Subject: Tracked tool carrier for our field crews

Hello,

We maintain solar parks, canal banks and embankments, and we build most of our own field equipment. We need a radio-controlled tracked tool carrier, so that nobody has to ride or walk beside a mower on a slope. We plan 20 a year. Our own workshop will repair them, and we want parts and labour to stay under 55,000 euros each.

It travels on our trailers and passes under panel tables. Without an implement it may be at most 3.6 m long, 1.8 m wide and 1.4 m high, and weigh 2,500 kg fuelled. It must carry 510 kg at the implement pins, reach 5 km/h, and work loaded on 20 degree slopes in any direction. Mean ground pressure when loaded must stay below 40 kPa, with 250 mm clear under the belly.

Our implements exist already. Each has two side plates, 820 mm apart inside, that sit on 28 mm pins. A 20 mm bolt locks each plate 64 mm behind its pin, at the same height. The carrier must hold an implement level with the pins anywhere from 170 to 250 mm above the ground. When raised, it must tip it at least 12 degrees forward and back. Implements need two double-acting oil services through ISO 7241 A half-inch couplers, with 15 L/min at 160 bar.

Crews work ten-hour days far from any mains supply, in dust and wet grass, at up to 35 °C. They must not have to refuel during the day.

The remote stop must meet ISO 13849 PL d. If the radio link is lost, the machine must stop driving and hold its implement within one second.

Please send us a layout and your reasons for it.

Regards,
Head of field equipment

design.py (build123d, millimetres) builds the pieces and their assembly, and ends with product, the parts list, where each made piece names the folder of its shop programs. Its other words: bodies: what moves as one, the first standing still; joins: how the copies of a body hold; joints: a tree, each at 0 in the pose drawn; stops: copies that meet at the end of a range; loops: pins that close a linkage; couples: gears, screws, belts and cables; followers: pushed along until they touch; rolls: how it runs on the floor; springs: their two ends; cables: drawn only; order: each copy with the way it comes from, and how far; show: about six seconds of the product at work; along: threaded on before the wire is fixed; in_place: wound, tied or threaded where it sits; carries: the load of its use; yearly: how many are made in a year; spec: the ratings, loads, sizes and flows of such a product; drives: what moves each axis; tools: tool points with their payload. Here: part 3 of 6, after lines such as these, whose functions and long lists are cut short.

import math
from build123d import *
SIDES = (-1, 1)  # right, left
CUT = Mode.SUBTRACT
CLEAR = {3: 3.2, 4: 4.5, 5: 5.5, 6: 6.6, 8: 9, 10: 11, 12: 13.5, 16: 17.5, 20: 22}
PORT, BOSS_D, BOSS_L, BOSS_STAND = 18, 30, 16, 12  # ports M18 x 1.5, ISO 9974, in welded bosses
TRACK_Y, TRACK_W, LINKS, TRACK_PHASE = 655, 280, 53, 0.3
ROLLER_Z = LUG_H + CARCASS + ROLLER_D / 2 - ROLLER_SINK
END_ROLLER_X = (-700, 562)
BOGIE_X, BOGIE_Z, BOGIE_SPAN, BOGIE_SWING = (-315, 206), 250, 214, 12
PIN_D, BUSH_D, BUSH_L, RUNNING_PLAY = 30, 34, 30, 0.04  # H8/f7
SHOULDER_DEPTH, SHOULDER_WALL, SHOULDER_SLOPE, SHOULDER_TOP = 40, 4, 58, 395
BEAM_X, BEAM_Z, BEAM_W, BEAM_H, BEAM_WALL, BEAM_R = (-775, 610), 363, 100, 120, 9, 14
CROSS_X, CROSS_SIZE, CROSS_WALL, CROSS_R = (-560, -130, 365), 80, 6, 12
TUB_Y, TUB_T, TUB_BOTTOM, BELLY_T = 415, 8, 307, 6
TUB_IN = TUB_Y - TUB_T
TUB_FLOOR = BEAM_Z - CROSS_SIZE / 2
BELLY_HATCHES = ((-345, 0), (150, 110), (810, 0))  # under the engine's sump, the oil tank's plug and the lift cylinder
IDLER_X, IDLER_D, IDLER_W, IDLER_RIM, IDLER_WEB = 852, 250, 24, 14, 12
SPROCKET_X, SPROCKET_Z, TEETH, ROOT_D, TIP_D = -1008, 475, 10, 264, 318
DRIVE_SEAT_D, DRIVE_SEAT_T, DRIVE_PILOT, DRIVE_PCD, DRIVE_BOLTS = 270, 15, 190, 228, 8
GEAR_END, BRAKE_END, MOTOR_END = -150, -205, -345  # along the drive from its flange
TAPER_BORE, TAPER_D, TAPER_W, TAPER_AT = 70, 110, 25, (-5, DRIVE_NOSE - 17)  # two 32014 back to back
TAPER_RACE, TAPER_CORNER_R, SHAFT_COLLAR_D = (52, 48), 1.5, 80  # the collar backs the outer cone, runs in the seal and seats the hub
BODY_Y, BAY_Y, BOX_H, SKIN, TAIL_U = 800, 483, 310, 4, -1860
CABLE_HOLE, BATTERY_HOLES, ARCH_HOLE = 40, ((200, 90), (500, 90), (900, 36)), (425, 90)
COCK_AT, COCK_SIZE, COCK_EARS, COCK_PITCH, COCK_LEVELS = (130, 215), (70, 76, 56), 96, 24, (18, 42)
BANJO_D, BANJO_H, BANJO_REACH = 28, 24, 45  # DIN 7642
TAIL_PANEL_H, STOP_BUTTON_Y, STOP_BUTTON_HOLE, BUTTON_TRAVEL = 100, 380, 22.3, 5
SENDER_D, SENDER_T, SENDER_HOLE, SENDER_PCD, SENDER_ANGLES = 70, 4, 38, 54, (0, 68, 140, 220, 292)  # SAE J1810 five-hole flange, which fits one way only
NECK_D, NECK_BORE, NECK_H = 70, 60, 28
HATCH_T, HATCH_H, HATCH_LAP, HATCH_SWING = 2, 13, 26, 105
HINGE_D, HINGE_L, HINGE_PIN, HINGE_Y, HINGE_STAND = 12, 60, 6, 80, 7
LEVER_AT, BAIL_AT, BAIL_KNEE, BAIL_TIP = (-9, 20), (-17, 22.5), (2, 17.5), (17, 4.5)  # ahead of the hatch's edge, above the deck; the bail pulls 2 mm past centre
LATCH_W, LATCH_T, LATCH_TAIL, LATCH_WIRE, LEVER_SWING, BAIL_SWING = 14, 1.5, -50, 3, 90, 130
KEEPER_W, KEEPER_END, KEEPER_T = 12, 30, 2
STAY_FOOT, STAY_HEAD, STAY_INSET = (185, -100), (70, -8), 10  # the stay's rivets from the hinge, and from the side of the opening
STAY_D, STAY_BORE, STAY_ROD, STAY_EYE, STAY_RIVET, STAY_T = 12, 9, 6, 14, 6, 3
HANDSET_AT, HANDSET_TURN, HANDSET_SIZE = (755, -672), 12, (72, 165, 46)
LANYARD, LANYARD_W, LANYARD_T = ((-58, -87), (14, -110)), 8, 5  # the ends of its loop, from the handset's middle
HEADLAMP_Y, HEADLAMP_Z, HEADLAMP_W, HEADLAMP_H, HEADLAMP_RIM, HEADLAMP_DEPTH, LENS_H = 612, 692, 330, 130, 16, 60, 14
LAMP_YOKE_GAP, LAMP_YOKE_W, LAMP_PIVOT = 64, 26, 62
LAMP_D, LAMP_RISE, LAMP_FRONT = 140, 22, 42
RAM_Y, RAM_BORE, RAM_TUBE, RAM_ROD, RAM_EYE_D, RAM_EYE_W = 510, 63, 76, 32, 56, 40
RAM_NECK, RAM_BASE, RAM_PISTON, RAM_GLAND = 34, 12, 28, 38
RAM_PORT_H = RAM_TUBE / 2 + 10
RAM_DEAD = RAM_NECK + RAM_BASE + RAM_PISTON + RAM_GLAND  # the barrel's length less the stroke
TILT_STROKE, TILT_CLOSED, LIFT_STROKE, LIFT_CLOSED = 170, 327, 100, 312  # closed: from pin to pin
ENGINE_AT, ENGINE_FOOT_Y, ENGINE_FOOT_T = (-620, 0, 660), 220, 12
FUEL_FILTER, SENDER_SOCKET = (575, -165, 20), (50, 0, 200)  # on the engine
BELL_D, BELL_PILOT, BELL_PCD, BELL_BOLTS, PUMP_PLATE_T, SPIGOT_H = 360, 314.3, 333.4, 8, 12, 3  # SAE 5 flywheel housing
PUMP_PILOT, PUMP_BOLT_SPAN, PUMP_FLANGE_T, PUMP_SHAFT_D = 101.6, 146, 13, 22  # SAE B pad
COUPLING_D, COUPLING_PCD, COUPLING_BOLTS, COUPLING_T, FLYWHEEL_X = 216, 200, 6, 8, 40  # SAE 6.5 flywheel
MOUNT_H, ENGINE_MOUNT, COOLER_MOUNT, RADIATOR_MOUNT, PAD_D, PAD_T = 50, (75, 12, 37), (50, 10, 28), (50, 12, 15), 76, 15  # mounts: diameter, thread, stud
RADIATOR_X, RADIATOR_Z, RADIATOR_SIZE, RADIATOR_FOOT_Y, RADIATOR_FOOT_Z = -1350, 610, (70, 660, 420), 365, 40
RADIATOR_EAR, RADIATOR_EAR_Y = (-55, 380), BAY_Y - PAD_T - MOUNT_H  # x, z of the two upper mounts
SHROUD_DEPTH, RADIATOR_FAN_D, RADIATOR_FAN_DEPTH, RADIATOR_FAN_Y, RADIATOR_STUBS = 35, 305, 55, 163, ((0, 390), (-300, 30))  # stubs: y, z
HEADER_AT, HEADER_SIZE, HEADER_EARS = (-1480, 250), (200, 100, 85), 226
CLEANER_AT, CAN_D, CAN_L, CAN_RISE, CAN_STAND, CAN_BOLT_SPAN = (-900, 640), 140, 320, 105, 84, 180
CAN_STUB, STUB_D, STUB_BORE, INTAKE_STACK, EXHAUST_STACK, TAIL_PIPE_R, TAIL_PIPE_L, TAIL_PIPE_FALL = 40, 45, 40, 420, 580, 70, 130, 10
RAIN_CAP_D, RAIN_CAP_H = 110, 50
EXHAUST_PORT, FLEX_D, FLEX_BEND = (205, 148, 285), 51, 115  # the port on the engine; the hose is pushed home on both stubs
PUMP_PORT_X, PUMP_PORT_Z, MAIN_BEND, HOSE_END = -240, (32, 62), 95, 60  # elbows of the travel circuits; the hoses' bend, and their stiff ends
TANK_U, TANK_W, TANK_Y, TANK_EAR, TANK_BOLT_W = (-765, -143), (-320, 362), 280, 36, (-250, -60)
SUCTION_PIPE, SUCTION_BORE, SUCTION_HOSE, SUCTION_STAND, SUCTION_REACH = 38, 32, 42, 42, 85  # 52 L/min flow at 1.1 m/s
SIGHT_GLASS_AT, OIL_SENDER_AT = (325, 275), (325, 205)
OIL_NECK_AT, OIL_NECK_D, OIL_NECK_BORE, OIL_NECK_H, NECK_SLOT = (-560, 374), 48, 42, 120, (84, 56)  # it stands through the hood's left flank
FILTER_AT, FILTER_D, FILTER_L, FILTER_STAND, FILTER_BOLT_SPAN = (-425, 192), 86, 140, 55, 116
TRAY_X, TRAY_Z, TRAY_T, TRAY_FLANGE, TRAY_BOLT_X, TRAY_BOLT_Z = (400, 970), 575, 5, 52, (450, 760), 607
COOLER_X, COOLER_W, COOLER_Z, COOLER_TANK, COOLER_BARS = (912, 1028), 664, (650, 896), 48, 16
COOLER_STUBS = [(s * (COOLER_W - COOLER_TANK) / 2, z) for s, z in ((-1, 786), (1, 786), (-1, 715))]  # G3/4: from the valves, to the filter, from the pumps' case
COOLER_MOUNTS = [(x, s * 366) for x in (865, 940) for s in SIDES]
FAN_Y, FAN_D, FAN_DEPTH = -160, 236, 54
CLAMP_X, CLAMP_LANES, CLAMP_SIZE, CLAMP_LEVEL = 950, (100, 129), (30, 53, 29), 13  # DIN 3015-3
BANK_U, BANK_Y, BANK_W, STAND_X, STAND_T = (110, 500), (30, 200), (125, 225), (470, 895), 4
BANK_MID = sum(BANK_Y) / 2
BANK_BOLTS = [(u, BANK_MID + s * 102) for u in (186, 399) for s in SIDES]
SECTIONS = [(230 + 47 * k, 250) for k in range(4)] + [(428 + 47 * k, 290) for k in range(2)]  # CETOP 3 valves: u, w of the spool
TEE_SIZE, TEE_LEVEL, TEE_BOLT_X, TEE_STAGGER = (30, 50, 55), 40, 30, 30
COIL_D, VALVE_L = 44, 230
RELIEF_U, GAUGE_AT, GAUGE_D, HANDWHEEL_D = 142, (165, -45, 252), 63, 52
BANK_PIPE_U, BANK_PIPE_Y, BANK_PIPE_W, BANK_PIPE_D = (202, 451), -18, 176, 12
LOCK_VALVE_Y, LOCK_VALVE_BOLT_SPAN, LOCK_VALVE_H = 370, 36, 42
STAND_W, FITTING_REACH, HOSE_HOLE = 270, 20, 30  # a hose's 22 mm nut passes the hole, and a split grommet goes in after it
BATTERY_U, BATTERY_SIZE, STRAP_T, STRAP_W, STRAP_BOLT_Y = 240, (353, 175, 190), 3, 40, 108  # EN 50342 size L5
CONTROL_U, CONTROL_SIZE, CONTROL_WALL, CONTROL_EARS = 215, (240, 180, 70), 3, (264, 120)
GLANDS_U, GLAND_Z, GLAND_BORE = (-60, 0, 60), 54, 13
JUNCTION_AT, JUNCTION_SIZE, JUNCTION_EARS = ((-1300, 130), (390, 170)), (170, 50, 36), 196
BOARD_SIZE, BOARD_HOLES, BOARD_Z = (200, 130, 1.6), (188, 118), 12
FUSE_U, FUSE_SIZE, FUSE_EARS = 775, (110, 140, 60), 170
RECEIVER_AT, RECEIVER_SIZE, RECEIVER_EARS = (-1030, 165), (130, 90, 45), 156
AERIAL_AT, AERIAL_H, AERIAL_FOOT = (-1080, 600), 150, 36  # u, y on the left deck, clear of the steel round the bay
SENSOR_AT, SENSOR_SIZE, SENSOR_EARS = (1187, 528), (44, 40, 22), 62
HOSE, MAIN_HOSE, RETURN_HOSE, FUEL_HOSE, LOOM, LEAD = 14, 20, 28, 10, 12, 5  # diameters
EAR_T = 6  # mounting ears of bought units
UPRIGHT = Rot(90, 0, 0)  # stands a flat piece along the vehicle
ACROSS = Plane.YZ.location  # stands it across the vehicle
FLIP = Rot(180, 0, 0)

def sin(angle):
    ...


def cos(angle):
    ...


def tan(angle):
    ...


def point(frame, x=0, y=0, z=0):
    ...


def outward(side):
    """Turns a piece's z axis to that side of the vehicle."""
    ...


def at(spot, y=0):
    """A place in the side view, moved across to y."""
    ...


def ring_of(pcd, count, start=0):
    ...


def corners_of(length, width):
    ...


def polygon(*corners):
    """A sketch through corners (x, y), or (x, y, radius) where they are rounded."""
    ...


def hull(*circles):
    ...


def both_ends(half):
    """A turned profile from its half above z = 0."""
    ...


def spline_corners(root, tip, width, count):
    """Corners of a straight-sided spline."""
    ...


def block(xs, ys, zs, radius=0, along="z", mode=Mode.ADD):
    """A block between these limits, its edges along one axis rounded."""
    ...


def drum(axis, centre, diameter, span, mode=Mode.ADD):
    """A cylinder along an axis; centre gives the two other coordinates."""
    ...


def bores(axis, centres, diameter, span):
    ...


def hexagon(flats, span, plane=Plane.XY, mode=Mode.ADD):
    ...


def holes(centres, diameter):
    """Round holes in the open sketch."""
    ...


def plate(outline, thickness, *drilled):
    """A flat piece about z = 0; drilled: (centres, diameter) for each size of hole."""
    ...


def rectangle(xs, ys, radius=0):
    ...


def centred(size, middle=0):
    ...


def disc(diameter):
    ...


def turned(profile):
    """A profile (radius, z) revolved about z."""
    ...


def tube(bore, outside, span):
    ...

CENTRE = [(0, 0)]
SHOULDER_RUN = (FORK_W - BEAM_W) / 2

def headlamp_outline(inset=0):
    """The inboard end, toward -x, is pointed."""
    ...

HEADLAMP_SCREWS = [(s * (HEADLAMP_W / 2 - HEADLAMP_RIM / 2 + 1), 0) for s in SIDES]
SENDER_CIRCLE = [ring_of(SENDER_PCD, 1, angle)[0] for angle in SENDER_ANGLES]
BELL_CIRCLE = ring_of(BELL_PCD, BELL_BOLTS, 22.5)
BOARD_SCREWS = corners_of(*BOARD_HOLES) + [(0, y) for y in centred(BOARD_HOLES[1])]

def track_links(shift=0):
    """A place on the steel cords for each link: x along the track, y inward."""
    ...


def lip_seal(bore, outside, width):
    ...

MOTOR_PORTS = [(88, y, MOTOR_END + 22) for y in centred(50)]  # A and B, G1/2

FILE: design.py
def make_sun_shaft():
    with BuildPart() as shaft:
        drum("z", (0, 0), 32, (GEAR_END + 20, -40))
        drum("z", (0, 0), 27.9, (BRAKE_END, GEAR_END + 20))
    return shaft.part


def make_taper_cone():
    return turned([(TAPER_BORE / 2, 0, TAPER_CORNER_R + 0.5), (TAPER_RACE[0] - 0.1, 0), (TAPER_RACE[1] - 0.1, TAPER_W), (TAPER_BORE / 2, TAPER_W)])


def make_taper_cup():
    return turned([(TAPER_RACE[0], 0), (TAPER_D / 2, 0), (TAPER_D / 2, TAPER_W), (TAPER_RACE[1], TAPER_W)])


def make_output_seal():
    return lip_seal(SHAFT_COLLAR_D, TAPER_D, 10)


def make_brake_housing():
    """With the fixed plates and the spring piston of the multi-disc brake."""
    with BuildPart() as housing:
        add(tube(50, 170, (BRAKE_END, GEAR_END)))
        for k in range(4):
            bores("z", CENTRE, 132, centred(4.4, BRAKE_END + 14 + 9 * k))
        drum("x", (0, BRAKE_END + 25), 22, (80, 92))  # release port, G1/4
    return housing.part


def make_brake_discs():
    with BuildPart() as pack:
        add(tube(27.9, 48, (BRAKE_END + 4, GEAR_END - 4)))
        for k in range(4):
            add(tube(48, 128, centred(4, BRAKE_END + 14 + 9 * k)))
    return pack.part


def make_motor_case():
    with BuildPart() as case:
        add(turned([(0, MOTOR_END), (66, MOTOR_END, 8), (70, BRAKE_END - 14), (84, BRAKE_END - 14), (84, BRAKE_END), (14, BRAKE_END), (14, BRAKE_END - 12),
                    (52, BRAKE_END - 12), (52, MOTOR_END + 42), (0, MOTOR_END + 42)]))
        block((0, MOTOR_PORTS[0][0] - 8), centred(88), (MOTOR_END + 2, MOTOR_END + 41), 6, "x")
        for x, y, z in MOTOR_PORTS:
            drum("x", (y, z), 24, (x - 10, x - 2))
        drum("x", (0, BRAKE_END - 45), 22, (60, 84))  # case drain
        drum("x", (0, BRAKE_END - 70), 18, (-90, -60))  # speed pick-up with its M12 socket
    return case.part


def make_motor_barrel():
    """The cylinder barrel with nine pistons."""
    with BuildPart() as barrel:
        drum("z", (0, 0), 92, (MOTOR_END + 42.1, BRAKE_END - 40))
        drum("z", (0, 0), 27.9, (BRAKE_END - 40, BRAKE_END))
        for piston in ring_of(64, 9):
            drum("z", piston, 16, (BRAKE_END - 40, BRAKE_END - 24 + piston[0] * tan(17)))
    return barrel.part


# Bought: power unit. x runs forward along the crankshaft from the flywheel housing's face.

ENGINE_FEET = [(x - ENGINE_AT[0], s * ENGINE_FOOT_Y) for x in CROSS_X[:2] for s in SIDES]
ENGINE_SOLE = BEAM_Z + CROSS_SIZE / 2 + PAD_T + MOUNT_H - ENGINE_AT[2]


def make_engine_block():
    with BuildPart() as engine:
        drum("x", (0, 0), BELL_D, (0, 100))  # flywheel housing
        block((100, 530), centred(250), (-90, 250), 20)  # crankcase
        block((130, 500), centred(210), (-190, -90), 30)  # sump
        block((105, 530), centred(240), (250, 350), 15)  # cylinder head
        block((120, 525), centred(200), (350, 450), 30, "x")  # rocker cover
        drum("x", (-150, 310), 64, (205, 500))  # inlet manifold
        drum("x", EXHAUST_PORT[1:], 60, (EXHAUST_PORT[0], 500))  # exhaust manifold
        drum("x", EXHAUST_PORT[1:], STUB_D, (EXHAUST_PORT[0] - CAN_STUB, 500))
        bores("x", [EXHAUST_PORT[1:]], STUB_BORE, (EXHAUST_PORT[0] - CAN_STUB, 490))
        drum("x", (-158, 60), 84, (100, 290))  # starter
        drum("x", (-150, 170), 108, (400, 545))  # alternator
        block((300, 385), (-185, -120), (90, 220), 8)  # injection pump with its fuel solenoid
        drum("y", (335, 20), 80, (120, 215))  # oil filter
        drum("z", FUEL_FILTER[:2], 76, (FUEL_FILTER[2] - 130, FUEL_FILTER[2] + 15))  # fuel filter with water trap and hand primer
        block((500, FUEL_FILTER[0]), (FUEL_FILTER[1], -110), centred(20, FUEL_FILTER[2]))
        drum("z", (BELLY_HATCHES[0][0] - ENGINE_AT[0], 0), 24, (-202, -190))  # sump plug
        drum("z", SENDER_SOCKET[:2], 24, (BELL_D / 2 - 5, SENDER_SOCKET[2]))  # socket of the speed pick-up and the oil and coolant senders
        for x, y in ENGINE_FEET:
            side = math.copysign(1, y)
            block(centred(64, x), (y - side * 105, y + side * 26), (ENGINE_SOLE, ENGINE_SOLE + ENGINE_FOOT_T), 6)
            block(centred(64, x), (y - side * 105, y - side * 80), (ENGINE_SOLE, -40), 6)
        bores("z", ENGINE_FEET, CLEAR[12], (ENGINE_SOLE, ENGINE_SOLE + ENGINE_FOOT_T))
        bores("x", CENTRE, BELL_PILOT, (0, 88))
        bores("x", CENTRE, 52, (88, 530))
        bores("x", CENTRE, 150, (140, 490))
        bores("z", [(x, 0) for x in (205, 315, 425)], 87, (0, 245))
        bores("x", BELL_CIRCLE, 10, (0, 20))
    return engine.part


def make_crankshaft():
    with BuildPart() as crank:
        drum("x", (0, 0), 290, (FLYWHEEL_X, 84))
        drum("x", (0, 0), 51.9, (84, 535))
        for x in (205, 315, 425):
            for web in centred(56, x):
                drum("x", (0, 0), 130, centred(20, web))
        drum("x", (0, 0), 130, (531, 556))  # pulley
        bores("x", ring_of(COUPLING_PCD, COUPLING_BOLTS), 8, (FLYWHEEL_X, FLYWHEEL_X + 18))
    return crank.part


def make_coupling():
    with BuildPart() as coupling:
        drum("x", (0, 0), COUPLING_D, (FLYWHEEL_X - COUPLING_T, FLYWHEEL_X))
        drum("x", (0, 0), 80, (4, FLYWHEEL_X))
        bores("x", ring_of(COUPLING_PCD, COUPLING_BOLTS), CLEAR[8], (0, FLYWHEEL_X))
        extrude(Plane.YZ * polygon(*spline_corners(PUMP_SHAFT_D - 3.8, PUMP_SHAFT_D + 0.2, 5.1, 6)), FLYWHEEL_X, mode=CUT)
    return coupling.part


PUMP_SECTIONS = (-115, -275)  # right and left travel pump
MAIN_HOSE_Y = TUB_Y + DRIVE_SEAT_T + MOTOR_PORTS[0][2]


def make_pump_stack():
    face = -PUMP_PLATE_T
    with BuildPart() as pump:
        drum("x", (0, 0), PUMP_PILOT - 0.05, (face, face + 9))
        with BuildSketch(Plane.YZ.offset(face)):
            add(hull((-PUMP_BOLT_SPAN / 2, 0, 16), (0, -1, 60), (PUMP_BOLT_SPAN / 2, 0, 16), (0, 1, 60)))
            holes(ring_of(PUMP_BOLT_SPAN, 2), CLEAR[12])
        extrude(amount=-PUMP_FLANGE_T)
        drum("x", (0, 0), 100, (-370, face - PUMP_FLANGE_T))
        for x in PUMP_SECTIONS:
            block(centred(140, x), centred(116), (-70, 75), 14, "x")
            block(centred(60, x), centred(70), (75, 115), 5)  # servo control
            drum("y", (x, 96), 36, centred(170))  # its two solenoids
        block((-460, -370), centred(90), (-55, 55), 20, "x")  # charge and service gear pumps
        drum("z", (-415, 0), 76, (55, 160))  # charge filter
        block((-290, -120), centred(90), (-85, -45), 5)  # case drain, G3/4
        block((PUMP_PORT_X - 50, -170), centred(136), (5, PUMP_PORT_Z[1] + 8), 5)  # port block, with a flanged elbow for each travel hose
        for z in PUMP_PORT_Z:
            drum("y", (PUMP_PORT_X - 28, z), 26, centred(2 * MAIN_HOSE_Y + 26))
            for s in SIDES:
                drum("x", (s * MAIN_HOSE_Y, z), 24, (PUMP_PORT_X - 28, PUMP_PORT_X))
        drum("z", (sum(PUMP_SECTIONS) / 2, 0), 36, (45, 125))  # brake release solenoid
        bores("x", CENTRE, 25, (-440, face + 9))
        for x in PUMP_SECTIONS:
            bores("x", CENTRE, 92, centred(90, x))
    return pump.part

def make_pump_shaft():
    with BuildPart() as shaft:
        drum("x", (0, 0), 24.9, (-439, 2))
        extrude(Plane.YZ * polygon(*spline_corners(PUMP_SHAFT_D - 4, PUMP_SHAFT_D, 5, 6)), FLYWHEEL_X - 6)
        for x in PUMP_SECTIONS:
            drum("x", (0, 0), 86, centred(89, x))
    return shaft.part


def make_radiator():
    """Standing on z = 0. A shroud spreads the air of two fans over the whole core: 1 m3/s carries off 33 kW at 35 degrees."""
    depth, width, height = RADIATOR_SIZE
    face, fans = depth / 2 + SHROUD_DEPTH, [(s * RADIATOR_FAN_Y, height / 2) for s in SIDES]
    guard = face + RADIATOR_FAN_DEPTH
    with BuildPart() as radiator:
        block((-depth / 2, face), centred(width), (0, height), 8, "y")
        block((depth / 2, face - 2), centred(width - 4), (45, height - 45), mode=CUT)
        with BuildSketch(Plane.YZ):
            with Locations((0, height / 2)), GridLocations(22, 0, 29, 1):
                Rectangle(12, height - 100)
        extrude(amount=depth / 2, both=True, mode=CUT)
        for fan in fans:
            drum("x", fan, RADIATOR_FAN_D + 10, (face, guard))
            bores("x", [fan], RADIATOR_FAN_D, (face - 2, guard))
            drum("x", fan, 100, (face, guard + 15))
        with BuildSketch(Plane.YZ.offset(guard)):
            with Locations(*fans), PolarLocations(0, 6, angular_range=180):
                Rectangle(RADIATOR_FAN_D + 5, 8)
        extrude(amount=-6)
        for stub in RADIATOR_STUBS:
            drum("x", stub, 32, (face, face + 30))
        for s in SIDES:  # feet, and the arms of the upper mounts
            block(centred(50), (s * width / 2, s * (RADIATOR_FOOT_Y + 25)), (RADIATOR_FOOT_Z, RADIATOR_FOOT_Z + EAR_T))
            block((8 - depth / 2, -14), (s * width / 2, s * RADIATOR_EAR_Y), centred(50, RADIATOR_EAR[1]))
            block((RADIATOR_EAR[0] - 25, -14), (s * (RADIATOR_EAR_Y - EAR_T), s * RADIATOR_EAR_Y), centred(50, RADIATOR_EAR[1]))
        bores("z", RADIATOR_FEET, CLEAR[12], (RADIATOR_FOOT_Z, RADIATOR_FOOT_Z + EAR_T))
        bores("y", [RADIATOR_EAR], CLEAR[12], centred(2 * RADIATOR_EAR_Y))
    return radiator.part


RADIATOR_FEET = [(0, s * RADIATOR_FOOT_Y) for s in SIDES]


def make_header_tank():
    """On a wall at z = 0, with -y up. Its floor is above the cylinder head and level with the radiator's top."""
    length, height, depth = HEADER_SIZE
    with BuildPart() as tank:
        add(eared_case(HEADER_SIZE, HEADER_EARS))
        drum("y", (0, depth / 2), 44, (-height / 2 - 20, 0))  # pressure cap
        block(centred(length - 8), centred(height - 8), (4, depth - 4), mode=CUT)
    return tank.part


def canister(wall, toward, height):
    """A drum along x on a wall bracket at y = 0, with a stub toward the engine and a stack of that height. Gives the stack's place."""
    stack, stub = (toward * (30 - CAN_L / 2), CAN_STAND), (toward * (CAN_L / 2 + CAN_STUB), 0)
    block(centred(CAN_BOLT_SPAN + 40), (0, EAR_T), (-18, CAN_RISE + 15), 8, "y")
    for x in centred(CAN_BOLT_SPAN):
        block(centred(30, x), (0, CAN_STAND), centred(30, CAN_RISE))
        drum("x", (CAN_STAND, CAN_RISE), CAN_D + 6, centred(30, x))
    drum("x", (CAN_STAND, CAN_RISE), CAN_D, centred(CAN_L))
    drum("x", (CAN_STAND, CAN_RISE), STUB_D, stub)
    drum("z", stack, STUB_D, (CAN_RISE, height))
    bores("x", [(CAN_STAND, CAN_RISE)], CAN_D - 2 * wall, centred(CAN_L - 2 * wall))
    bores("x", [(CAN_STAND, CAN_RISE)], STUB_BORE, stub)
    bores("z", [stack], STUB_BORE, (CAN_RISE, height))
    bores("y", [(x, 0) for x in centred(CAN_BOLT_SPAN)], CLEAR[10], (0, EAR_T))
    return stack


def make_air_cleaner():
    """The air comes in from below, under the skirt of a rain cap."""
    skirt, crown = INTAKE_STACK - RAIN_CAP_H / 2, INTAKE_STACK + RAIN_CAP_H / 2
    with BuildPart() as cleaner:
        x, y = canister(20, 1, INTAKE_STACK)
        add(Pos(x, y) * turned([(0, crown), (RAIN_CAP_D / 2, crown, 12), (RAIN_CAP_D / 2, skirt), (RAIN_CAP_D / 2 - 3, skirt), (RAIN_CAP_D / 2 - 3, crown - 3, 9), (0, crown - 3)]))
        for s in SIDES:
            block(centred(4, x), (y + s * (STUB_D / 2 - 1), y + s * (STUB_D / 2 + 12)), (skirt, crown - 1))
        drum("z", (0, CAN_STAND), 24, (CAN_RISE - CAN_D / 2 - 25, CAN_RISE - CAN_D / 2 + 5))  # dust and water valve
    return cleaner.part


def make_silencer():
    """Its tail pipe turns aft above the radiator and falls toward its mouth, so rain stays out."""
    foot = EXHAUST_STACK - 2 * TAIL_PIPE_R
    with BuildPart() as silencer:
        x, y = canister(3, -1, foot)
        with BuildLine(Plane.XZ.offset(-y)) as path:
            FilletPolyline((x, foot), (x, EXHAUST_STACK), (x + TAIL_PIPE_L * cos(TAIL_PIPE_FALL), EXHAUST_STACK - TAIL_PIPE_L * sin(TAIL_PIPE_FALL)), radius=TAIL_PIPE_R)
        with BuildSketch(Plane((x, y, foot))):
            Circle(STUB_D / 2)
            Circle(STUB_BORE / 2, mode=CUT)
        sweep(path=path.wire())
        bores("z", [(0, CAN_STAND)], 3, (0, CAN_RISE))  # weep hole
    return silencer.part


FLEX_ENDS = (Vector(EXHAUST_PORT), Vector(CLEANER_AT[0] + CAN_L / 2, TUB_IN - CAN_STAND, CLEANER_AT[1] + CAN_RISE) - ENGINE_AT)


def make_exhaust_hose():
    start, end = FLEX_ENDS
    middle = (start.X + end.X) / 2
    with BuildPart() as hose:
        with BuildLine() as path:
            FilletPolyline(start, (middle, start.Y, start.Z), (middle, end.Y, end.Z), end, radius=FLEX_BEND)
        with BuildSketch(Plane(start, z_dir=(-1, 0, 0))):
            Circle(FLEX_D / 2)
            Circle(STUB_D / 2, mode=CUT)
        sweep(path=path.wire())
    return hose.part


def make_exhaust_clamp():
    with BuildPart() as clamp:
        drum("x", (0, 0), FLEX_D + 3, centred(20))
        drum("y", (0, FLEX_D / 2 + 6.5), 12, centred(36))  # its bolt
        bores("x", CENTRE, FLEX_D, centred(20))
    return clamp.part


# Bought: hydraulics


def make_oil_cooler():
    (rear, front), (low, top) = COOLER_X, COOLER_Z
    core, sole = COOLER_W - 2 * COOLER_TANK, TRAY_Z + MOUNT_H
    with BuildPart() as cooler:
        block((rear + 2, front - 2), centred(core), (low + 2, top - 2))
        with BuildSketch(Plane.YZ.offset(rear)):  # air ways between the oil bars
            with Locations((0, (low + top) / 2)), GridLocations(0, (top - low - 8) / COOLER_BARS, 1, COOLER_BARS):
                Rectangle(core - 4, 9)
        extrude(amount=front - rear, mode=CUT)
        for s in SIDES:
            block(COOLER_X, (s * core / 2, s * COOLER_W / 2), COOLER_Z, 4, "y")
            block((rear, rear + 55), (s * core / 2, s * COOLER_W / 2), (sole, low + 5))
            block((COOLER_MOUNTS[0][0] - 22, rear + 55), (s * core / 2, s * (COOLER_MOUNTS[1][1] + 22)), (sole, sole + ENGINE_FOOT_T))
        for port in COOLER_STUBS:
            drum("x", port, 30, (rear - 20, rear))
        block((rear + 2, rear + 8), centred(core - 30), (top - 2, top + 32), 4, "x")  # shroud flange
        bores("x", [(s * 105, top + 18) for s in SIDES], 9, (rear, rear + 10))
        drum("z", (rear + 52, core / 2 - 65), 32, (top - 2, top + 28))  # vent plug
        bores("z", COOLER_MOUNTS, CLEAR[10], (sole, low))
    return cooler.part


def make_cooler_fan():  # along z from the core's rear face
    with BuildPart() as fan:
        add(tube(FAN_D - 10, FAN_D, (0, FAN_DEPTH - 14)))
        drum("z", (0, 0), 90, (6, FAN_DEPTH))
        with BuildSketch(Plane.XY.offset(FAN_DEPTH - 19)):  # guard
            with PolarLocations(0, 18, angular_range=180):
                Rectangle(FAN_D - 6, 4)
        extrude(amount=5)
    return fan.part


def make_manifold():
    """In the body's frame, with the six valve bodies and the gauge cock."""
    with BuildPart() as manifold:
        block(BANK_U, BANK_Y, (BANK_W[0], BANK_W[1] - 22), 4)
        block((SECTIONS[0][0] - 28, BANK_U[1]), BANK_Y, BANK_W, 4)
        for u in {u for u, _ in BANK_BOLTS}:
            block(centred(20, u), centred(232, BANK_MID), (BANK_W[0], BANK_W[0] + EAR_T), 5)
        for u, w in SECTIONS:
            block(centred(45, u), centred(76, BANK_MID), (BANK_W[1], w + 26), 3)
        block(centred(30, GAUGE_AT[0]), (GAUGE_AT[1] - 22, BANK_Y[0]), centred(30, GAUGE_AT[2] - 68), 4, "y")
        bores("z", BANK_BOLTS, CLEAR[8], (BANK_W[0], BANK_W[0] + EAR_T))
    return manifold.part


def make_valve_coil():
    """Along z from the valve body, with its nut."""
    length = (VALVE_L - 76) / 2
    return turned([(0, 0), (COIL_D / 2, 0), (COIL_D / 2, length - 20, 3), (15, length - 20), (14, length, 2), (9, length), (9, length - 8), (0, length - 8)])


def make_core_tube():
    """Its end shows in the coil's nut, with the pin of the manual override."""
    return turned([(0, -8), (9, -8), (9, 0, 0.5), (3, 0), (3, -2), (0, -2)])


def make_coil_plug():  # EN 175301-803 form A
    with BuildPart() as plug:
        block(centred(29), centred(29), (0, 32), 4)
        drum("z", (0, 0), 7, (32, 34))
        drum("y", (0, 18), 18, (14, 30))
    return plug.part


def make_port_fitting():
    """A swivel elbow on a manifold's side at y = 0, pointing down."""
    with BuildPart() as fitting:
        hexagon(22, (0, 8), Plane.XZ)
        drum("y", (0, 0), 16, (-20, 0))
        with Locations((0, -20, 0)):
            Sphere(10)
        drum("z", (0, -20), 16, (-40, 0))
        hexagon(22, (-30, -15), Plane((0, -20, 0)))
    return fitting.part


def make_bank_pipe():
    """In the body's frame: it takes the relief valve's pilot oil along the manifold's right side."""
    with BuildPart() as pipe:
        drum("x", (BANK_PIPE_Y, BANK_PIPE_W), BANK_PIPE_D, BANK_PIPE_U)
        for u, s in zip(BANK_PIPE_U, SIDES):
            drum("y", (u, BANK_PIPE_W), BANK_PIPE_D + 3, (BANK_PIPE_Y - 9, BANK_Y[0]))
            hexagon(19, (-s * 12, -s * 26), Plane((u, BANK_PIPE_Y, BANK_PIPE_W), z_dir=(1, 0, 0)))
    return pipe.part


def make_relief_valve():
    with BuildPart() as valve:
        block(centred(62), centred(80), (0, 24), 4)
        block(centred(52), centred(62), (24, 84), 5)
        block(centred(44), centred(70), (84, 126), 4)
        drum("y", (0, 105), 24, (-46, 0))
        hexagon(13, (46, 56), Plane.XZ.shift_origin((0, 0, 105)))
        drum("x", (0, 62), 20, (0, 32))
        drum("y", (0, 105), 36, (0, 90))  # unloading solenoid
    return valve.part


def make_pressure_gauge():
    """It faces +x."""
    with BuildPart() as gauge:
        drum("x", (0, 0), GAUGE_D, (-16, 12))
        drum("x", (0, 0), GAUGE_D + 5, (10, 16))
        bores("x", CENTRE, GAUGE_D - 6, (13, 16))
        extrude(Plane.YZ.offset(13) * polygon((-6, -9), (14, 19), (-9, -6)), 1)  # hand
        hexagon(14, (-53, -28))
    return gauge.part


def make_handwheel():
    with BuildPart() as wheel:
        with BuildSketch(Plane.XY.offset(28)):
            Circle(HANDWHEEL_D / 2)
            holes(ring_of(HANDWHEEL_D + 12, 6), 20)
        extrude(amount=14)
        drum("z", (0, 0), 14, (0, 45))
    return wheel.part


LOCK_PORTS, LOCK_INLET = [(92, y, 22) for y in centred(36)], -46


def make_lock_valve():
    """A double pilot-operated check valve with two throttles; x forward from its bolts."""
    with BuildPart() as valve:
        block((-28, 75), centred(68), (0, LOCK_VALVE_H), 3)
        for x, y, z in LOCK_PORTS:
            drum("z", (58, y), 14, (42, 72))
            drum("z", (58, y), 32, (72, 80))
            drum("x", (y, z), 15, (LOCK_INLET, x))
            for start in (-41, 76):
                hexagon(20, (start, start + 12), Plane.YZ.shift_origin((0, y, z)))
        bores("z", ring_of(LOCK_VALVE_BOLT_SPAN, 2), CLEAR[8], (0, LOCK_VALVE_H))
    return valve.part


ELBOW_STAND, ELBOW_REACH, ELBOW_BORE = 28, 45, 10


def bent_pipe(outside, bore, stand, reach, radius, ferrule):
    """From z = 0 up and round to +x, where a ferrule holds the hose."""
    with BuildPart() as pipe:
        with BuildLine(Plane.XZ) as path:
            FilletPolyline((0, 0), (0, stand), (reach, stand), radius=radius)
        sweep(disc(outside), path.wire())
        drum("x", (0, stand), outside + 7, (reach - ferrule, reach))
        sweep(disc(bore), path.wire(), mode=CUT)
    return pipe.part


def make_hose_elbow():
    """Screwed in along -z; the hose leaves along +x."""
    with BuildPart() as elbow:
        hexagon(24, (0, 9))
        drum("z", (0, 0), PORT, (-12, 0))
        bores("z", CENTRE, ELBOW_BORE, (-12, 9))
        add(bent_pipe(16, ELBOW_BORE, ELBOW_STAND, ELBOW_REACH, 16, 24))
    return elbow.part


def make_fuel_banjo():  # it stands still while its bolt is screwed in, so it fits close to the floor
    with BuildPart() as banjo:
        drum("z", (0, 0), BANJO_D, (0, BANJO_H))
        drum("x", (0, BANJO_H / 2), 16, (0, BANJO_REACH))
        bores("x", [(0, BANJO_H / 2)], ELBOW_BORE, (0, BANJO_REACH))
        bores("z", CENTRE, PORT + 0.1, (0, BANJO_H))
        bores("z", CENTRE, BANJO_D - 4, centred(14, BANJO_H / 2))
    return banjo.part


def make_banjo_bolt():  # DIN 7643
    with BuildPart() as bolt:
        drum("z", (0, 0), PORT, (-12, BANJO_H))
        hexagon(22, (BANJO_H, BANJO_H + 8))
        bores("z", CENTRE, ELBOW_BORE + 2, (-12, BANJO_H - 4))
        bores("x", [(0, BANJO_H / 2)], ELBOW_BORE, centred(PORT))
    return bolt.part


def make_fuel_cock():  # it opens feed and return of one tank at a time, or neither, so no fuel runs across on a side slope
    with BuildPart() as cock:
        add(eared_case(COCK_SIZE, COCK_EARS))
        drum("z", (0, 0), 24, (COCK_SIZE[2], COCK_SIZE[2] + 18))
        block((0, 60), centred(14), (COCK_SIZE[2] + 10, COCK_SIZE[2] + 18), 4)  # handle
    return cock.part


def make_suction_elbow():
    return bent_pipe(SUCTION_PIPE, SUCTION_BORE, SUCTION_STAND, SUCTION_REACH, SUCTION_PIPE, 40)


def make_breather():
    with BuildPart() as breather:
        drum("z", (0, 0), PORT, (-12, 0))
        hexagon(24, (0, 12))
        add(turned([(0, 12), (22, 12), (22, 42, 5), (0, 42)]))
    return breather.part


def make_oil_neck():
    return tube(OIL_NECK_BORE, OIL_NECK_D, (0, OIL_NECK_H))


def make_oil_cap():  # with its dipstick
    plug, tip = OIL_NECK_BORE / 2, OIL_SENDER_AT[1] - TANK_W[1] - OIL_NECK_H
    return turned([(0, tip), (2, tip), (2, -14), (plug, -14), (plug, 0), (29, 0), (29, 20, 4), (0, 20)])


def make_sight_glass():
    with BuildPart() as glass:
        drum("z", (0, 0), PORT, (-10, 0))
        hexagon(24, (0, 8))
        bores("z", CENTRE, 14, (5, 8))
        bores("z", CENTRE, 13, (-10, 2))
    return glass.part


def make_oil_sender():
    with BuildPart() as sender:
        drum("z", (0, 0), 10, (-50, 0))
        drum("z", (0, 0), PORT, (-12, 0))
        hexagon(24, (0, 12))
        drum("z", (0, 0), 14, (12, 30))  # M12 socket
    return sender.part


def make_hose_tee():  # one port on top and one at each end
    length, width, height = TEE_SIZE
    with BuildPart() as tee:
        block(centred(length), centred(width), (0, height), 3)
        block((0, TEE_BOLT_X + 12), centred(24), (0, EAR_T), 5)
        bores("z", [(TEE_BOLT_X, 0)], CLEAR[8], (0, EAR_T))
    return tee.part


def make_hose_clamp():  # both halves and the cover plate
    length, width, height = CLAMP_SIZE
    with BuildPart() as clamp:
        block(centred(length), centred(width), (0, height), 4)
        bores("x", [(y, CLAMP_LEVEL) for y in centred(CLAMP_LANES[1] - CLAMP_LANES[0])], HOSE, centred(length))
        bores("z", CENTRE, CLEAR[8], (0, height))
    return clamp.part


def make_screw_plug():  # DIN 910
    with BuildPart() as plug:
        drum("z", (0, 0), PORT, (-12, 0))
        drum("z", (0, 0), 36, (0, 5))
        hexagon(24, (5, 16))
    return plug.part


def make_return_filter():
    """Its flange lies at y = 0, the bowl hangs at -y."""
    with BuildPart() as unit:
        block(centred(FILTER_BOLT_SPAN + 24), (-EAR_T, 0), centred(50), 8, "y")
        drum("y", (0, 0), 44, (-FILTER_STAND, 0))
        with Locations((0, -FILTER_STAND, 0)):
            Cylinder(FILTER_D / 2 + 3, 56)
        drum("z", (0, -FILTER_STAND), FILTER_D, (-FILTER_L, 0))
        drum("z", (0, -FILTER_STAND), FILTER_D + 8, (-52, -42))
        drum("z", (0, -FILTER_STAND), FILTER_D - 14, (28, 40))
        bores("y", [(x, 0) for x in centred(FILTER_BOLT_SPAN)], CLEAR[8], (-EAR_T, 0))
    return unit.part


def make_quick_coupler():  # ISO 7241 A, 1/2 inch
    with BuildPart() as coupler:
        drum("z", (0, 0), 24, (-14, 0))
        hexagon(30, (0, 12))
        drum("z", (0, 0), 26, (12, 100))
        hexagon(32, (48, 68))
        bores("z", CENTRE, PORT, (-14, 0))
    return coupler.part


def make_dust_cap():
    with BuildPart() as cap:
        add(turned([(13, 68), (18, 68), (18, 106, 4), (5, 106), (5, 120), (0, 120), (0, 100), (13, 100)]))
        with BuildLine(Plane.XZ) as strap:
            FilletPolyline((0, 118), (0, 146), (26, 146), (26, 90), (16, 74), radius=12)
        with BuildSketch(Plane.XY.offset(118)):
            Circle(2.5)
        sweep(path=strap.wire())
    return cap.part


def ram_ports(stroke):
    return RAM_NECK + RAM_BASE + 8, RAM_DEAD + stroke - RAM_GLAND - 8


def ram_eye(x, toward):
    """An eye round a pin along y, with its neck."""
    drum("y", (x, 0), RAM_EYE_D, centred(RAM_EYE_W))
    block((x, x + toward * RAM_NECK), centred(RAM_EYE_W), centred(RAM_EYE_W))
    drum("z", (x, 0), 7, (-RAM_EYE_D / 2 - 10, 0))  # grease nipple
    bores("y", [(x, 0)], PIN_D + 0.1, centred(RAM_EYE_W))


def ram_barrel(stroke):
    """Along x from the rear pin; the G3/8 ports face up."""
    front = RAM_DEAD + stroke
    with BuildPart() as barrel:
        drum("x", (0, 0), RAM_TUBE, (RAM_NECK, front))
        chamfer(barrel.edges().filter_by(GeomType.CIRCLE), 2)
        for x in ram_ports(stroke):
            drum("z", (x, 0), 24, (0, RAM_PORT_H))
        bores("x", CENTRE, RAM_BORE, (RAM_NECK + RAM_BASE, front - RAM_GLAND))
        bores("x", CENTRE, RAM_ROD + 0.1, (front - RAM_GLAND, front))
        ram_eye(0, 1)
    return barrel.part


def ram_rod(closed):
    """Along -x from its own pin."""
    tail = RAM_NECK + RAM_BASE - closed
    with BuildPart() as rod:
        drum("x", (0, 0), RAM_ROD, (tail, -RAM_NECK))
        drum("x", (0, 0), RAM_BORE - 0.1, (tail, tail + RAM_PISTON))
        ram_eye(0, -1)
    return rod.part


def make_tilt_barrel():
    return ram_barrel(TILT_STROKE)


def make_tilt_rod():
    return ram_rod(TILT_CLOSED)


def make_lift_barrel():
    return ram_barrel(LIFT_STROKE)


def make_lift_rod():
    return ram_rod(LIFT_CLOSED)


# Bought: body fittings and electrics


def make_headlamp_housing():
    """The flange lies on z = 0; two reflector bowls lie behind it."""
    with BuildPart() as housing:
        extrude(headlamp_outline(), 3)
        extrude(headlamp_outline(HEADLAMP_RIM + 1), -HEADLAMP_DEPTH)
        for x in (-70, 75):
            for z, length, height in ((3, 125, 88), (-45, 50, 34)):
                with BuildSketch(Plane((x, 0, z))):
                    RectangleRounded(length, height, 14)
            loft(ruled=True, mode=CUT)
            drum("z", (x, 0), 18, (-45, -12))  # bulb
        bores("z", HEADLAMP_SCREWS, CLEAR[4], (0, 3))
    return housing.part


def make_headlamp_lens():
    with BuildPart() as lens:
        extrude(Plane.XY.offset(3) * headlamp_outline(), LENS_H - 3)
        chamfer(lens.edges().group_by(Axis.Z)[-1], 4)
        extrude(Plane.XY.offset(3) * headlamp_outline(HEADLAMP_RIM), LENS_H - 6, mode=CUT)
        bores("z", HEADLAMP_SCREWS, 11, (0, LENS_H))
    return lens.part


def make_work_lamp():
    """It shines along +x; the origin is its pivot."""
    radius, half = LAMP_D / 2, LAMP_YOKE_GAP / 2
    shell = turned([(0, -26), (38, -26), (56, 8), (radius - 2, 18), (radius, 22), (radius, LAMP_FRONT - 8), (0, LAMP_FRONT - 8)])
    with BuildPart() as lamp:
        add(ACROSS * Pos(0, LAMP_RISE) * shell)
        for k in range(-3, 4):  # cooling fins
            block((-26, 6), centred(7, 12 * k), (LAMP_RISE, LAMP_D), mode=CUT)
        for s in SIDES:
            block((-40, 17), (s * half, s * radius), (-radius, 16), mode=CUT)
        drum("y", (0, 0), 24, centred(2 * half))
        for s in SIDES:
            bores("y", CENTRE, 6, (s * half, s * (half - 12)))
    return lamp.part


def make_lamp_reflector():
    """The bezel and seven LED cups, along z."""
    with BuildPart() as reflector:
        add(turned([(0, 0), (LAMP_D / 2, 0), (LAMP_D / 2, 10, 3), (LAMP_D / 2 - 6, 10), (LAMP_D / 2 - 6, 7), (0, 7)]))
        with Locations(*[(x, y, 4) for x, y in CENTRE + ring_of(82, 6, 30)]):
            Cone(6, 19, 6, mode=CUT)
    return reflector.part


def make_lamp_glass():
    return turned([(0, 7), (LAMP_D / 2 - 6, 7), (LAMP_D / 2 - 6, 10), (0, 10)])


def make_level_sender():
    with BuildPart() as sender:
        drum("z", (0, 0), SENDER_D, (0, SENDER_T))
        drum("z", (0, 0), 20, (-BOX_H + 5, 0))
        drum("z", (0, 0), 34, (-140, -110))  # float
        block(centred(32), centred(22), (4, 16), 4)
        bores("z", SENDER_CIRCLE, CLEAR[5], (0, SENDER_T))
    return sender.part


def make_filler_cap():
    """A locking cap, with its key; the spare key hangs from the ring and leans on the cap."""
    with BuildPart() as cap:
        add(turned([(0, -14), (NECK_BORE / 2, -14), (NECK_BORE / 2, 0), (41, 0), (41, 12, 3), (32, 16), (25, 30, 4), (0, 30)]))
        block(centred(8), centred(2.5), (30, 48))
        drum("y", (0, 58), 26, centred(6))
        bores("y", [(0, 63)], 6, centred(6))
        add(at((14, 50)) * UPRIGHT * tube(19, 22, centred(2)))
        extrude(Plane.XZ * hull((27, 33, 12), (37, 17, 3)), 2.5, both=True)
    return cap.part


def make_hinge_fixed_half():
    with BuildPart() as half:
        drum("y", (0, 0), HINGE_D, (-HINGE_L / 2, -0.1))
        drum("y", (0, 0), HINGE_PIN - 0.1, (-3, HINGE_L / 2 + 0.2))
        drum("y", (0, 0), HINGE_D - 2, (HINGE_L / 2 + 0.2, HINGE_L / 2 + 2))
        block(centred(6), (-HINGE_L / 2, -4), (-HINGE_STAND, 0))
    return half.part


def make_hinge_moving_half():
    with BuildPart() as half:
        drum("y", (0, 0), HINGE_D, (0.1, HINGE_L / 2))
        block((0, HINGE_STAND), (4, HINGE_L / 2), (-4, 2))
        bores("y", CENTRE, HINGE_PIN, centred(HINGE_L))
    return half.part


def make_toggle_latch():
    """The base on the hatch; x = 0 is the hatch's edge and z = 0 the deck."""
    with BuildPart() as base:
        block((LATCH_TAIL, LEVER_AT[0]), centred(LATCH_W), (HATCH_H, HATCH_H + LATCH_T))
        block(centred(8, LEVER_AT[0]), centred(LATCH_W), (HATCH_H, LEVER_AT[1]))
        drum("y", LEVER_AT, 8, centred(LATCH_W))
        drum("y", LEVER_AT, LATCH_WIRE, centred(LEVER_W + 1))  # rivet
    return base.part


LEVER_W = LATCH_W + 2 * LATCH_T + 0.3


def make_latch_lever():
    (x, z), top = LEVER_AT, LEVER_AT[1] + 7.5
    with BuildPart() as lever:
        extrude(Plane.XZ * polygon((x + 5, z - 5, 4), (x + 5, top, 6), (LATCH_TAIL, top - 3), (LATCH_TAIL - 16, top + 1), (LATCH_TAIL - 16, top - 0.5),
                                   (LATCH_TAIL, top - 6), (LATCH_TAIL + 4, HATCH_H + LATCH_T), (LATCH_TAIL + 9, HATCH_H + LATCH_T), (LATCH_TAIL + 12, z - 4)), LEVER_W / 2, both=True)
        block((x - 5, x + 6), centred(LEVER_W - 2 * LATCH_T), (HATCH_H, top), mode=CUT)
        bores("y", [LEVER_AT, BAIL_AT], LATCH_WIRE + 0.1, centred(LEVER_W))
    return lever.part


def make_latch_bail():
    """A loop of wire, bowed down over the hatch's edge."""
    half = LEVER_W / 2 + 1.5 * LATCH_WIRE
    with BuildPart() as bail:
        with BuildLine() as wire:
            FilletPolyline((BAIL_AT[0], 0, BAIL_AT[1]), *[(x, half, z) for x, z in (BAIL_AT, BAIL_KNEE, BAIL_TIP)], (BAIL_TIP[0], 0, BAIL_TIP[1]), radius=LATCH_WIRE)
        with BuildSketch(Plane((BAIL_AT[0], 0, BAIL_AT[1]), z_dir=(0, 1, 0))):
            Circle(LATCH_WIRE / 2)
        sweep(path=wire.wire())
        mirror(about=Plane.XZ)
    return bail.part


def make_latch_keeper():
    """Its hook curls forward over the bail."""
    (x, z), throat = BAIL_TIP, LATCH_WIRE / 2 + 0.02
    back, top = x - throat - KEEPER_T, z + throat + KEEPER_T
    with BuildPart() as keeper:
        with BuildSketch(Plane.XZ):
            add(polygon((back, 0), (KEEPER_END, 0), (KEEPER_END, KEEPER_T), (x - throat, KEEPER_T), (x - throat, z + throat, throat),
                        (x + LATCH_WIRE, z + throat), (x + LATCH_WIRE, top), (back, top, throat + KEEPER_T)))
        extrude(amount=KEEPER_W / 2, both=True)
    return keeper.part


STAY_L = math.dist(STAY_FOOT, STAY_HEAD)
STAY_STROKE = (point(Rot(0, -HATCH_SWING, 0) * at(STAY_HEAD)) - at(STAY_FOOT).position).length - STAY_L
STAY_PLUNGER = (STAY_EYE / 2 + 2, STAY_EYE / 2 + 10)  # along the shut stay


def stay_eye():
    drum("y", (0, 0), STAY_EYE, centred(STAY_D))
    bores("y", CENTRE, STAY_RIVET + 0.1, centred(STAY_D))


def make_stay_tube():  # its sprung catch drops behind the plunger at full stroke, and a finger frees it
    with BuildPart() as stay:
        block((0, STAY_L - STAY_EYE / 2 - 2), centred(STAY_D), centred(STAY_D), 2, "x")
        bores("x", CENTRE, STAY_BORE, (STAY_PLUNGER[0] - 2, STAY_PLUNGER[1] + STAY_STROKE))
        bores("x", CENTRE, STAY_ROD + 0.1, (STAY_PLUNGER[1], STAY_L))
        block(centred(20, STAY_STROKE), centred(8), (STAY_D / 2, STAY_D / 2 + 3))  # catch
        stay_eye()
    return stay.part


def make_stay_rod():  # along -x from its own rivet
    with BuildPart() as stay:
        drum("x", (0, 0), STAY_ROD, (STAY_PLUNGER[1] - STAY_L, 0))
        drum("x", (0, 0), STAY_BORE - 0.1, [x - STAY_L for x in STAY_PLUNGER])
        stay_eye()
    return stay.part


def stay_cheek(outline, rivet):
    """A plate on the stay's right, with the headed rivet that carries an eye."""
    with BuildPart() as cheek:
        extrude(Plane.XZ.offset(STAY_INSET - STAY_T) * outline, STAY_T)
        drum("y", rivet, STAY_RIVET, (-STAY_INSET, STAY_D / 2 + 0.2))
        for span in ((-STAY_INSET, -STAY_D / 2 - 0.2), (STAY_D / 2 + 0.2, STAY_D / 2 + 2)):
            drum("y", rivet, 10, span)
    return cheek.part


def make_stay_bracket():  # welded to the edge of the deck's opening
    x = STAY_FOOT[0]
    return stay_cheek(hull((*STAY_FOOT, 9), (x, -HINGE_STAND, 0), (x - 60, -HINGE_STAND, 0)), STAY_FOOT)


def make_stay_lug():  # welded under the hatch
    (rear, front), top = centred(40, STAY_HEAD[0]), HATCH_H - HATCH_T - HINGE_STAND
    return stay_cheek(hull((*STAY_HEAD, 8), (front, top, 0), (rear, top, 0)), STAY_HEAD)


def make_handset_base():
    width, length, height = HANDSET_SIZE
    with BuildPart() as base:
        block(centred(width), centred(length), (0, height / 2), 10)
        for x, y in corners_of(width - 14, length - 14):  # rubber corners
            drum("z", (x, y), 22, (0, height / 2))
            drum("z", (x, y), 8, (0, height))
            drum("z", (x, y), 20, (height - 5, height + 3))
        with BuildSketch():  # the lanyard, folded in a loop
            add(hull(*[(*end, LANYARD_W) for end in LANYARD]))
            add(hull(*[(*end, LANYARD_W / 4) for end in LANYARD]), mode=CUT)
            add(rectangle(centred(4), (sum(y for _, y in LANYARD) / 2 - 3, 2 - length / 2)))
        extrude(amount=LANYARD_T)
    return base.part


def make_handset_top():
    width, length, height = HANDSET_SIZE
    with BuildPart() as top:
        block(centred(width), centred(length), (height / 2, height), 10)
        chamfer(top.edges().group_by(Axis.Z)[-1], 3)
        bores("z", corners_of(width - 14, length - 14), 8, (0, height))
        bores("z", corners_of(width - 14, length - 14), 20, (height - 5, height))
    return top.part


def make_handset_keys():
    with BuildPart() as keys:
        block(centred(56), (-32, 62), (0, 1), 4)
        with BuildSketch(Plane((0, 15, 1))):
            with GridLocations(28, 23, 2, 4):
                RectangleRounded(22, 16, 5)
        extrude(amount=4)
    return keys.part


def grommet(hole, wall, panel):
    groove, face = hole / 2, panel / 2
    return turned(both_ends([(groove, face), (groove + wall / 2, face), (groove, face + 3), (groove - wall, face + 3)]))


def make_grommet():
    return grommet(CABLE_HOLE, 4, SKIN)


def make_earth_lug():
    with BuildPart() as lug:
        block((-10, 22), centred(20), (0, 3), 5)
        drum("x", (0, 7.5), 14, (18, 42))
        bores("z", CENTRE, 8.4, (0, 3))
    return lug.part


def make_tray_grommet():
    return grommet(HOSE_HOLE, 3, TRAY_T)


def make_hose_grommet():
    return grommet(HOSE_HOLE, 3, STAND_T)


BATTERY_POSTS = [(s * 145, 55) for s in SIDES]  # minus, plus


def make_battery():
    length, width, height = BATTERY_SIZE
    with BuildPart() as battery:
        block(centred(length), centred(width), (0, height), 5, "x")
        for x, y in BATTERY_POSTS:
            block(centred(64, x), centred(66, y), (height - 22, height), mode=CUT)
            drum("z", (x, y), 18, (height - 22, height - 3))
    return battery.part


LID_SCREWS = corners_of(CONTROL_SIZE[0] - 16, CONTROL_SIZE[1] - 16)


def make_control_box():
    """Its glands face -y."""
    length, width, height = CONTROL_SIZE
    with BuildPart() as box:
        block(centred(length), centred(width), (0, height), 8)
        block(centred(CONTROL_EARS[0] + 20), centred(CONTROL_EARS[1] + 24), (0, EAR_T), 6)
        block(centred(length - 2 * CONTROL_WALL), centred(width - 2 * CONTROL_WALL), (CONTROL_WALL, height), 5, mode=CUT)
        for spot in LID_SCREWS:
            drum("z", spot, 13, (CONTROL_WALL, height))
        for spot in BOARD_SCREWS:
            drum("z", spot, 7, (CONTROL_WALL, BOARD_Z))
        for u in GLANDS_U:
            hexagon(27, (width / 2, width / 2 + 14), Plane.XZ.shift_origin((u, 0, GLAND_Z)))
        bores("y", [(u, GLAND_Z) for u in GLANDS_U], GLAND_BORE, (-width, 0))
        bores("z", LID_SCREWS, 4, (height - 14, height))
        bores("z", BOARD_SCREWS, 3, (CONTROL_WALL, BOARD_Z))
        bores("z", corners_of(*CONTROL_EARS), CLEAR[6], (0, EAR_T))
    return box.part


def make_control_lid():
    return plate(rectangle(centred(CONTROL_SIZE[0]), centred(CONTROL_SIZE[1]), 8), CONTROL_WALL, (LID_SCREWS, CLEAR[4]))

def eared_case(size, ears):
    """A sealed case on z = 0 with two M6 ears along x."""
    with BuildPart() as case:
        block(centred(size[0]), centred(size[1]), (0, size[2]), 6)
        chamfer(case.edges().group_by(Axis.Z)[-1], 2)
        block(centred(ears + 18), centred(24), (0, EAR_T), 6)
        bores("z", [(x, 0) for x in centred(ears)], CLEAR[6], (0, EAR_T))
    return case.part


def make_fuse_box():
    with BuildPart() as box:
        add(eared_case((FUSE_SIZE[1], FUSE_SIZE[0], FUSE_SIZE[2]), FUSE_EARS))
        drum("z", (-35, 0), 40, (FUSE_SIZE[2], FUSE_SIZE[2] + 12))  # battery isolator
        block(centred(44, -35), centred(10), (FUSE_SIZE[2] + 12, FUSE_SIZE[2] + 30), 3)
    return box.part


def make_receiver():
    with BuildPart() as receiver:
        add(eared_case(RECEIVER_SIZE, RECEIVER_EARS))
        drum("y", (40, 25), 10, (0, RECEIVER_SIZE[1] / 2 + 14))  # aerial socket
        drum("y", (0, 25), 16, (-RECEIVER_SIZE[1] / 2 - 14, 0))  # M12 socket
    return receiver.part


def make_aerial():
    return turned([(0, -14), (4, -14), (4, 0), (AERIAL_FOOT / 2, 0), (AERIAL_FOOT / 2, 20, 3), (6, 30), (4, AERIAL_H, 2), (0, AERIAL_H)])


def make_junction_box():
    return eared_case(JUNCTION_SIZE, JUNCTION_EARS)


def make_lift_sensor():
    with BuildPart() as sensor:
        add(eared_case(SENSOR_SIZE, SENSOR_EARS))
        drum("z", (0, 0), 14, (SENSOR_SIZE[2], SENSOR_SIZE[2] + 14))  # M12 socket
    return sensor.part


def make_stop_button_body():
    """The collar seats on the panel at z = 0."""
    return turned([(0, -14), (11, -14), (11, 0), (14.75, 0), (14.75, 11, 1), (9.05, 11), (9.05, 0), (0, 0)])


def make_stop_button_head():
    return turned([(0, BUTTON_TRAVEL), (9, BUTTON_TRAVEL), (9, 20), (20, 20, 1.5), (20, 39, 9), (0, 39)])


def make_stop_button_contacts():
    with BuildPart() as contacts:
        block(centred(30), centred(30), (-20, -14), 2)
        for y in centred(10):
            block(centred(38), centred(9.5, y), (-47, -20))
    return contacts.part


def make_stop_button_nut():
    return tube(22, 29, (-SKIN - 6, -SKIN))


# Where each copy stands. Copies are counted from the right side to the left, and from the rear to the front.

def on(frames, spots, z=0):
    """Places at these (x, y) spots and height z in each frame."""
    return [frame * Pos(x, y, z) for frame in frames for x, y in spots]


def ends(frames, y):
    """Places at y on both sides of each frame, z pointing away from it."""
    return [frame * outward(s) * Pos(0, 0, y) for frame in frames for s in SIDES]


def cheeks(frames, y):
    """Upright plates with their middles at y on both sides of each frame."""
    return [frame * Pos(0, s * y, 0) * UPRIGHT for frame in frames for s in SIDES]


def then(frames, step):
    return [frame * step for frame in frames]


def aimed(start, end, y):
    """Places of a cylinder's barrel and rod between two pins."""
    turn = Rot(0, -math.degrees(math.atan2(end[1] - start[1], end[0] - start[0])), 0)
    return at(start, y) * turn, at(end, y) * turn


HOME = [Location()]
BELLY_SEATS = then(on(HOME, BELLY_HATCHES, TUB_FLOOR - BELLY_T), FLIP)
TRACKS = [Pos(0, s * TRACK_Y, 0) for s in SIDES]
BEAMS = then(TRACKS, Pos(0, 0, BEAM_Z))
IN_BEAMS = then(BEAMS, ACROSS)
ROLLER_X = [END_ROLLER_X[0], *[x for pivot in BOGIE_X for x in centred(BOGIE_SPAN, pivot)], END_ROLLER_X[1]]
ROLLERS = [track * Pos(x, 0, ROLLER_Z) for track in TRACKS for x in ROLLER_X]
BOGIES = [track * Pos(x, 0, BOGIE_Z) for track in TRACKS for x in BOGIE_X]
LEGS = [track * Pos(x, 0, ROLLER_Z) * Rot(0, 0, turn) for track in TRACKS for x, turn in zip(END_ROLLER_X, (180, 0))]
SHOULDER = Pos(0, (BEAM_W + SHOULDER_RUN) / 2, SHOULDER_TOP - ROLLER_Z - (SHOULDER_RUN * sin(SHOULDER_SLOPE) + SHOULDER_DEPTH) / 2 / cos(SHOULDER_SLOPE))
IDLERS = then(BEAMS, Pos(IDLER_X, 0, 0))
DRIVES = ends([Pos(SPROCKET_X, 0, SPROCKET_Z)], TUB_Y + DRIVE_SEAT_T)
MESHED = min((link.position for link in track_links(0.5)), key=lambda spot: spot.X)
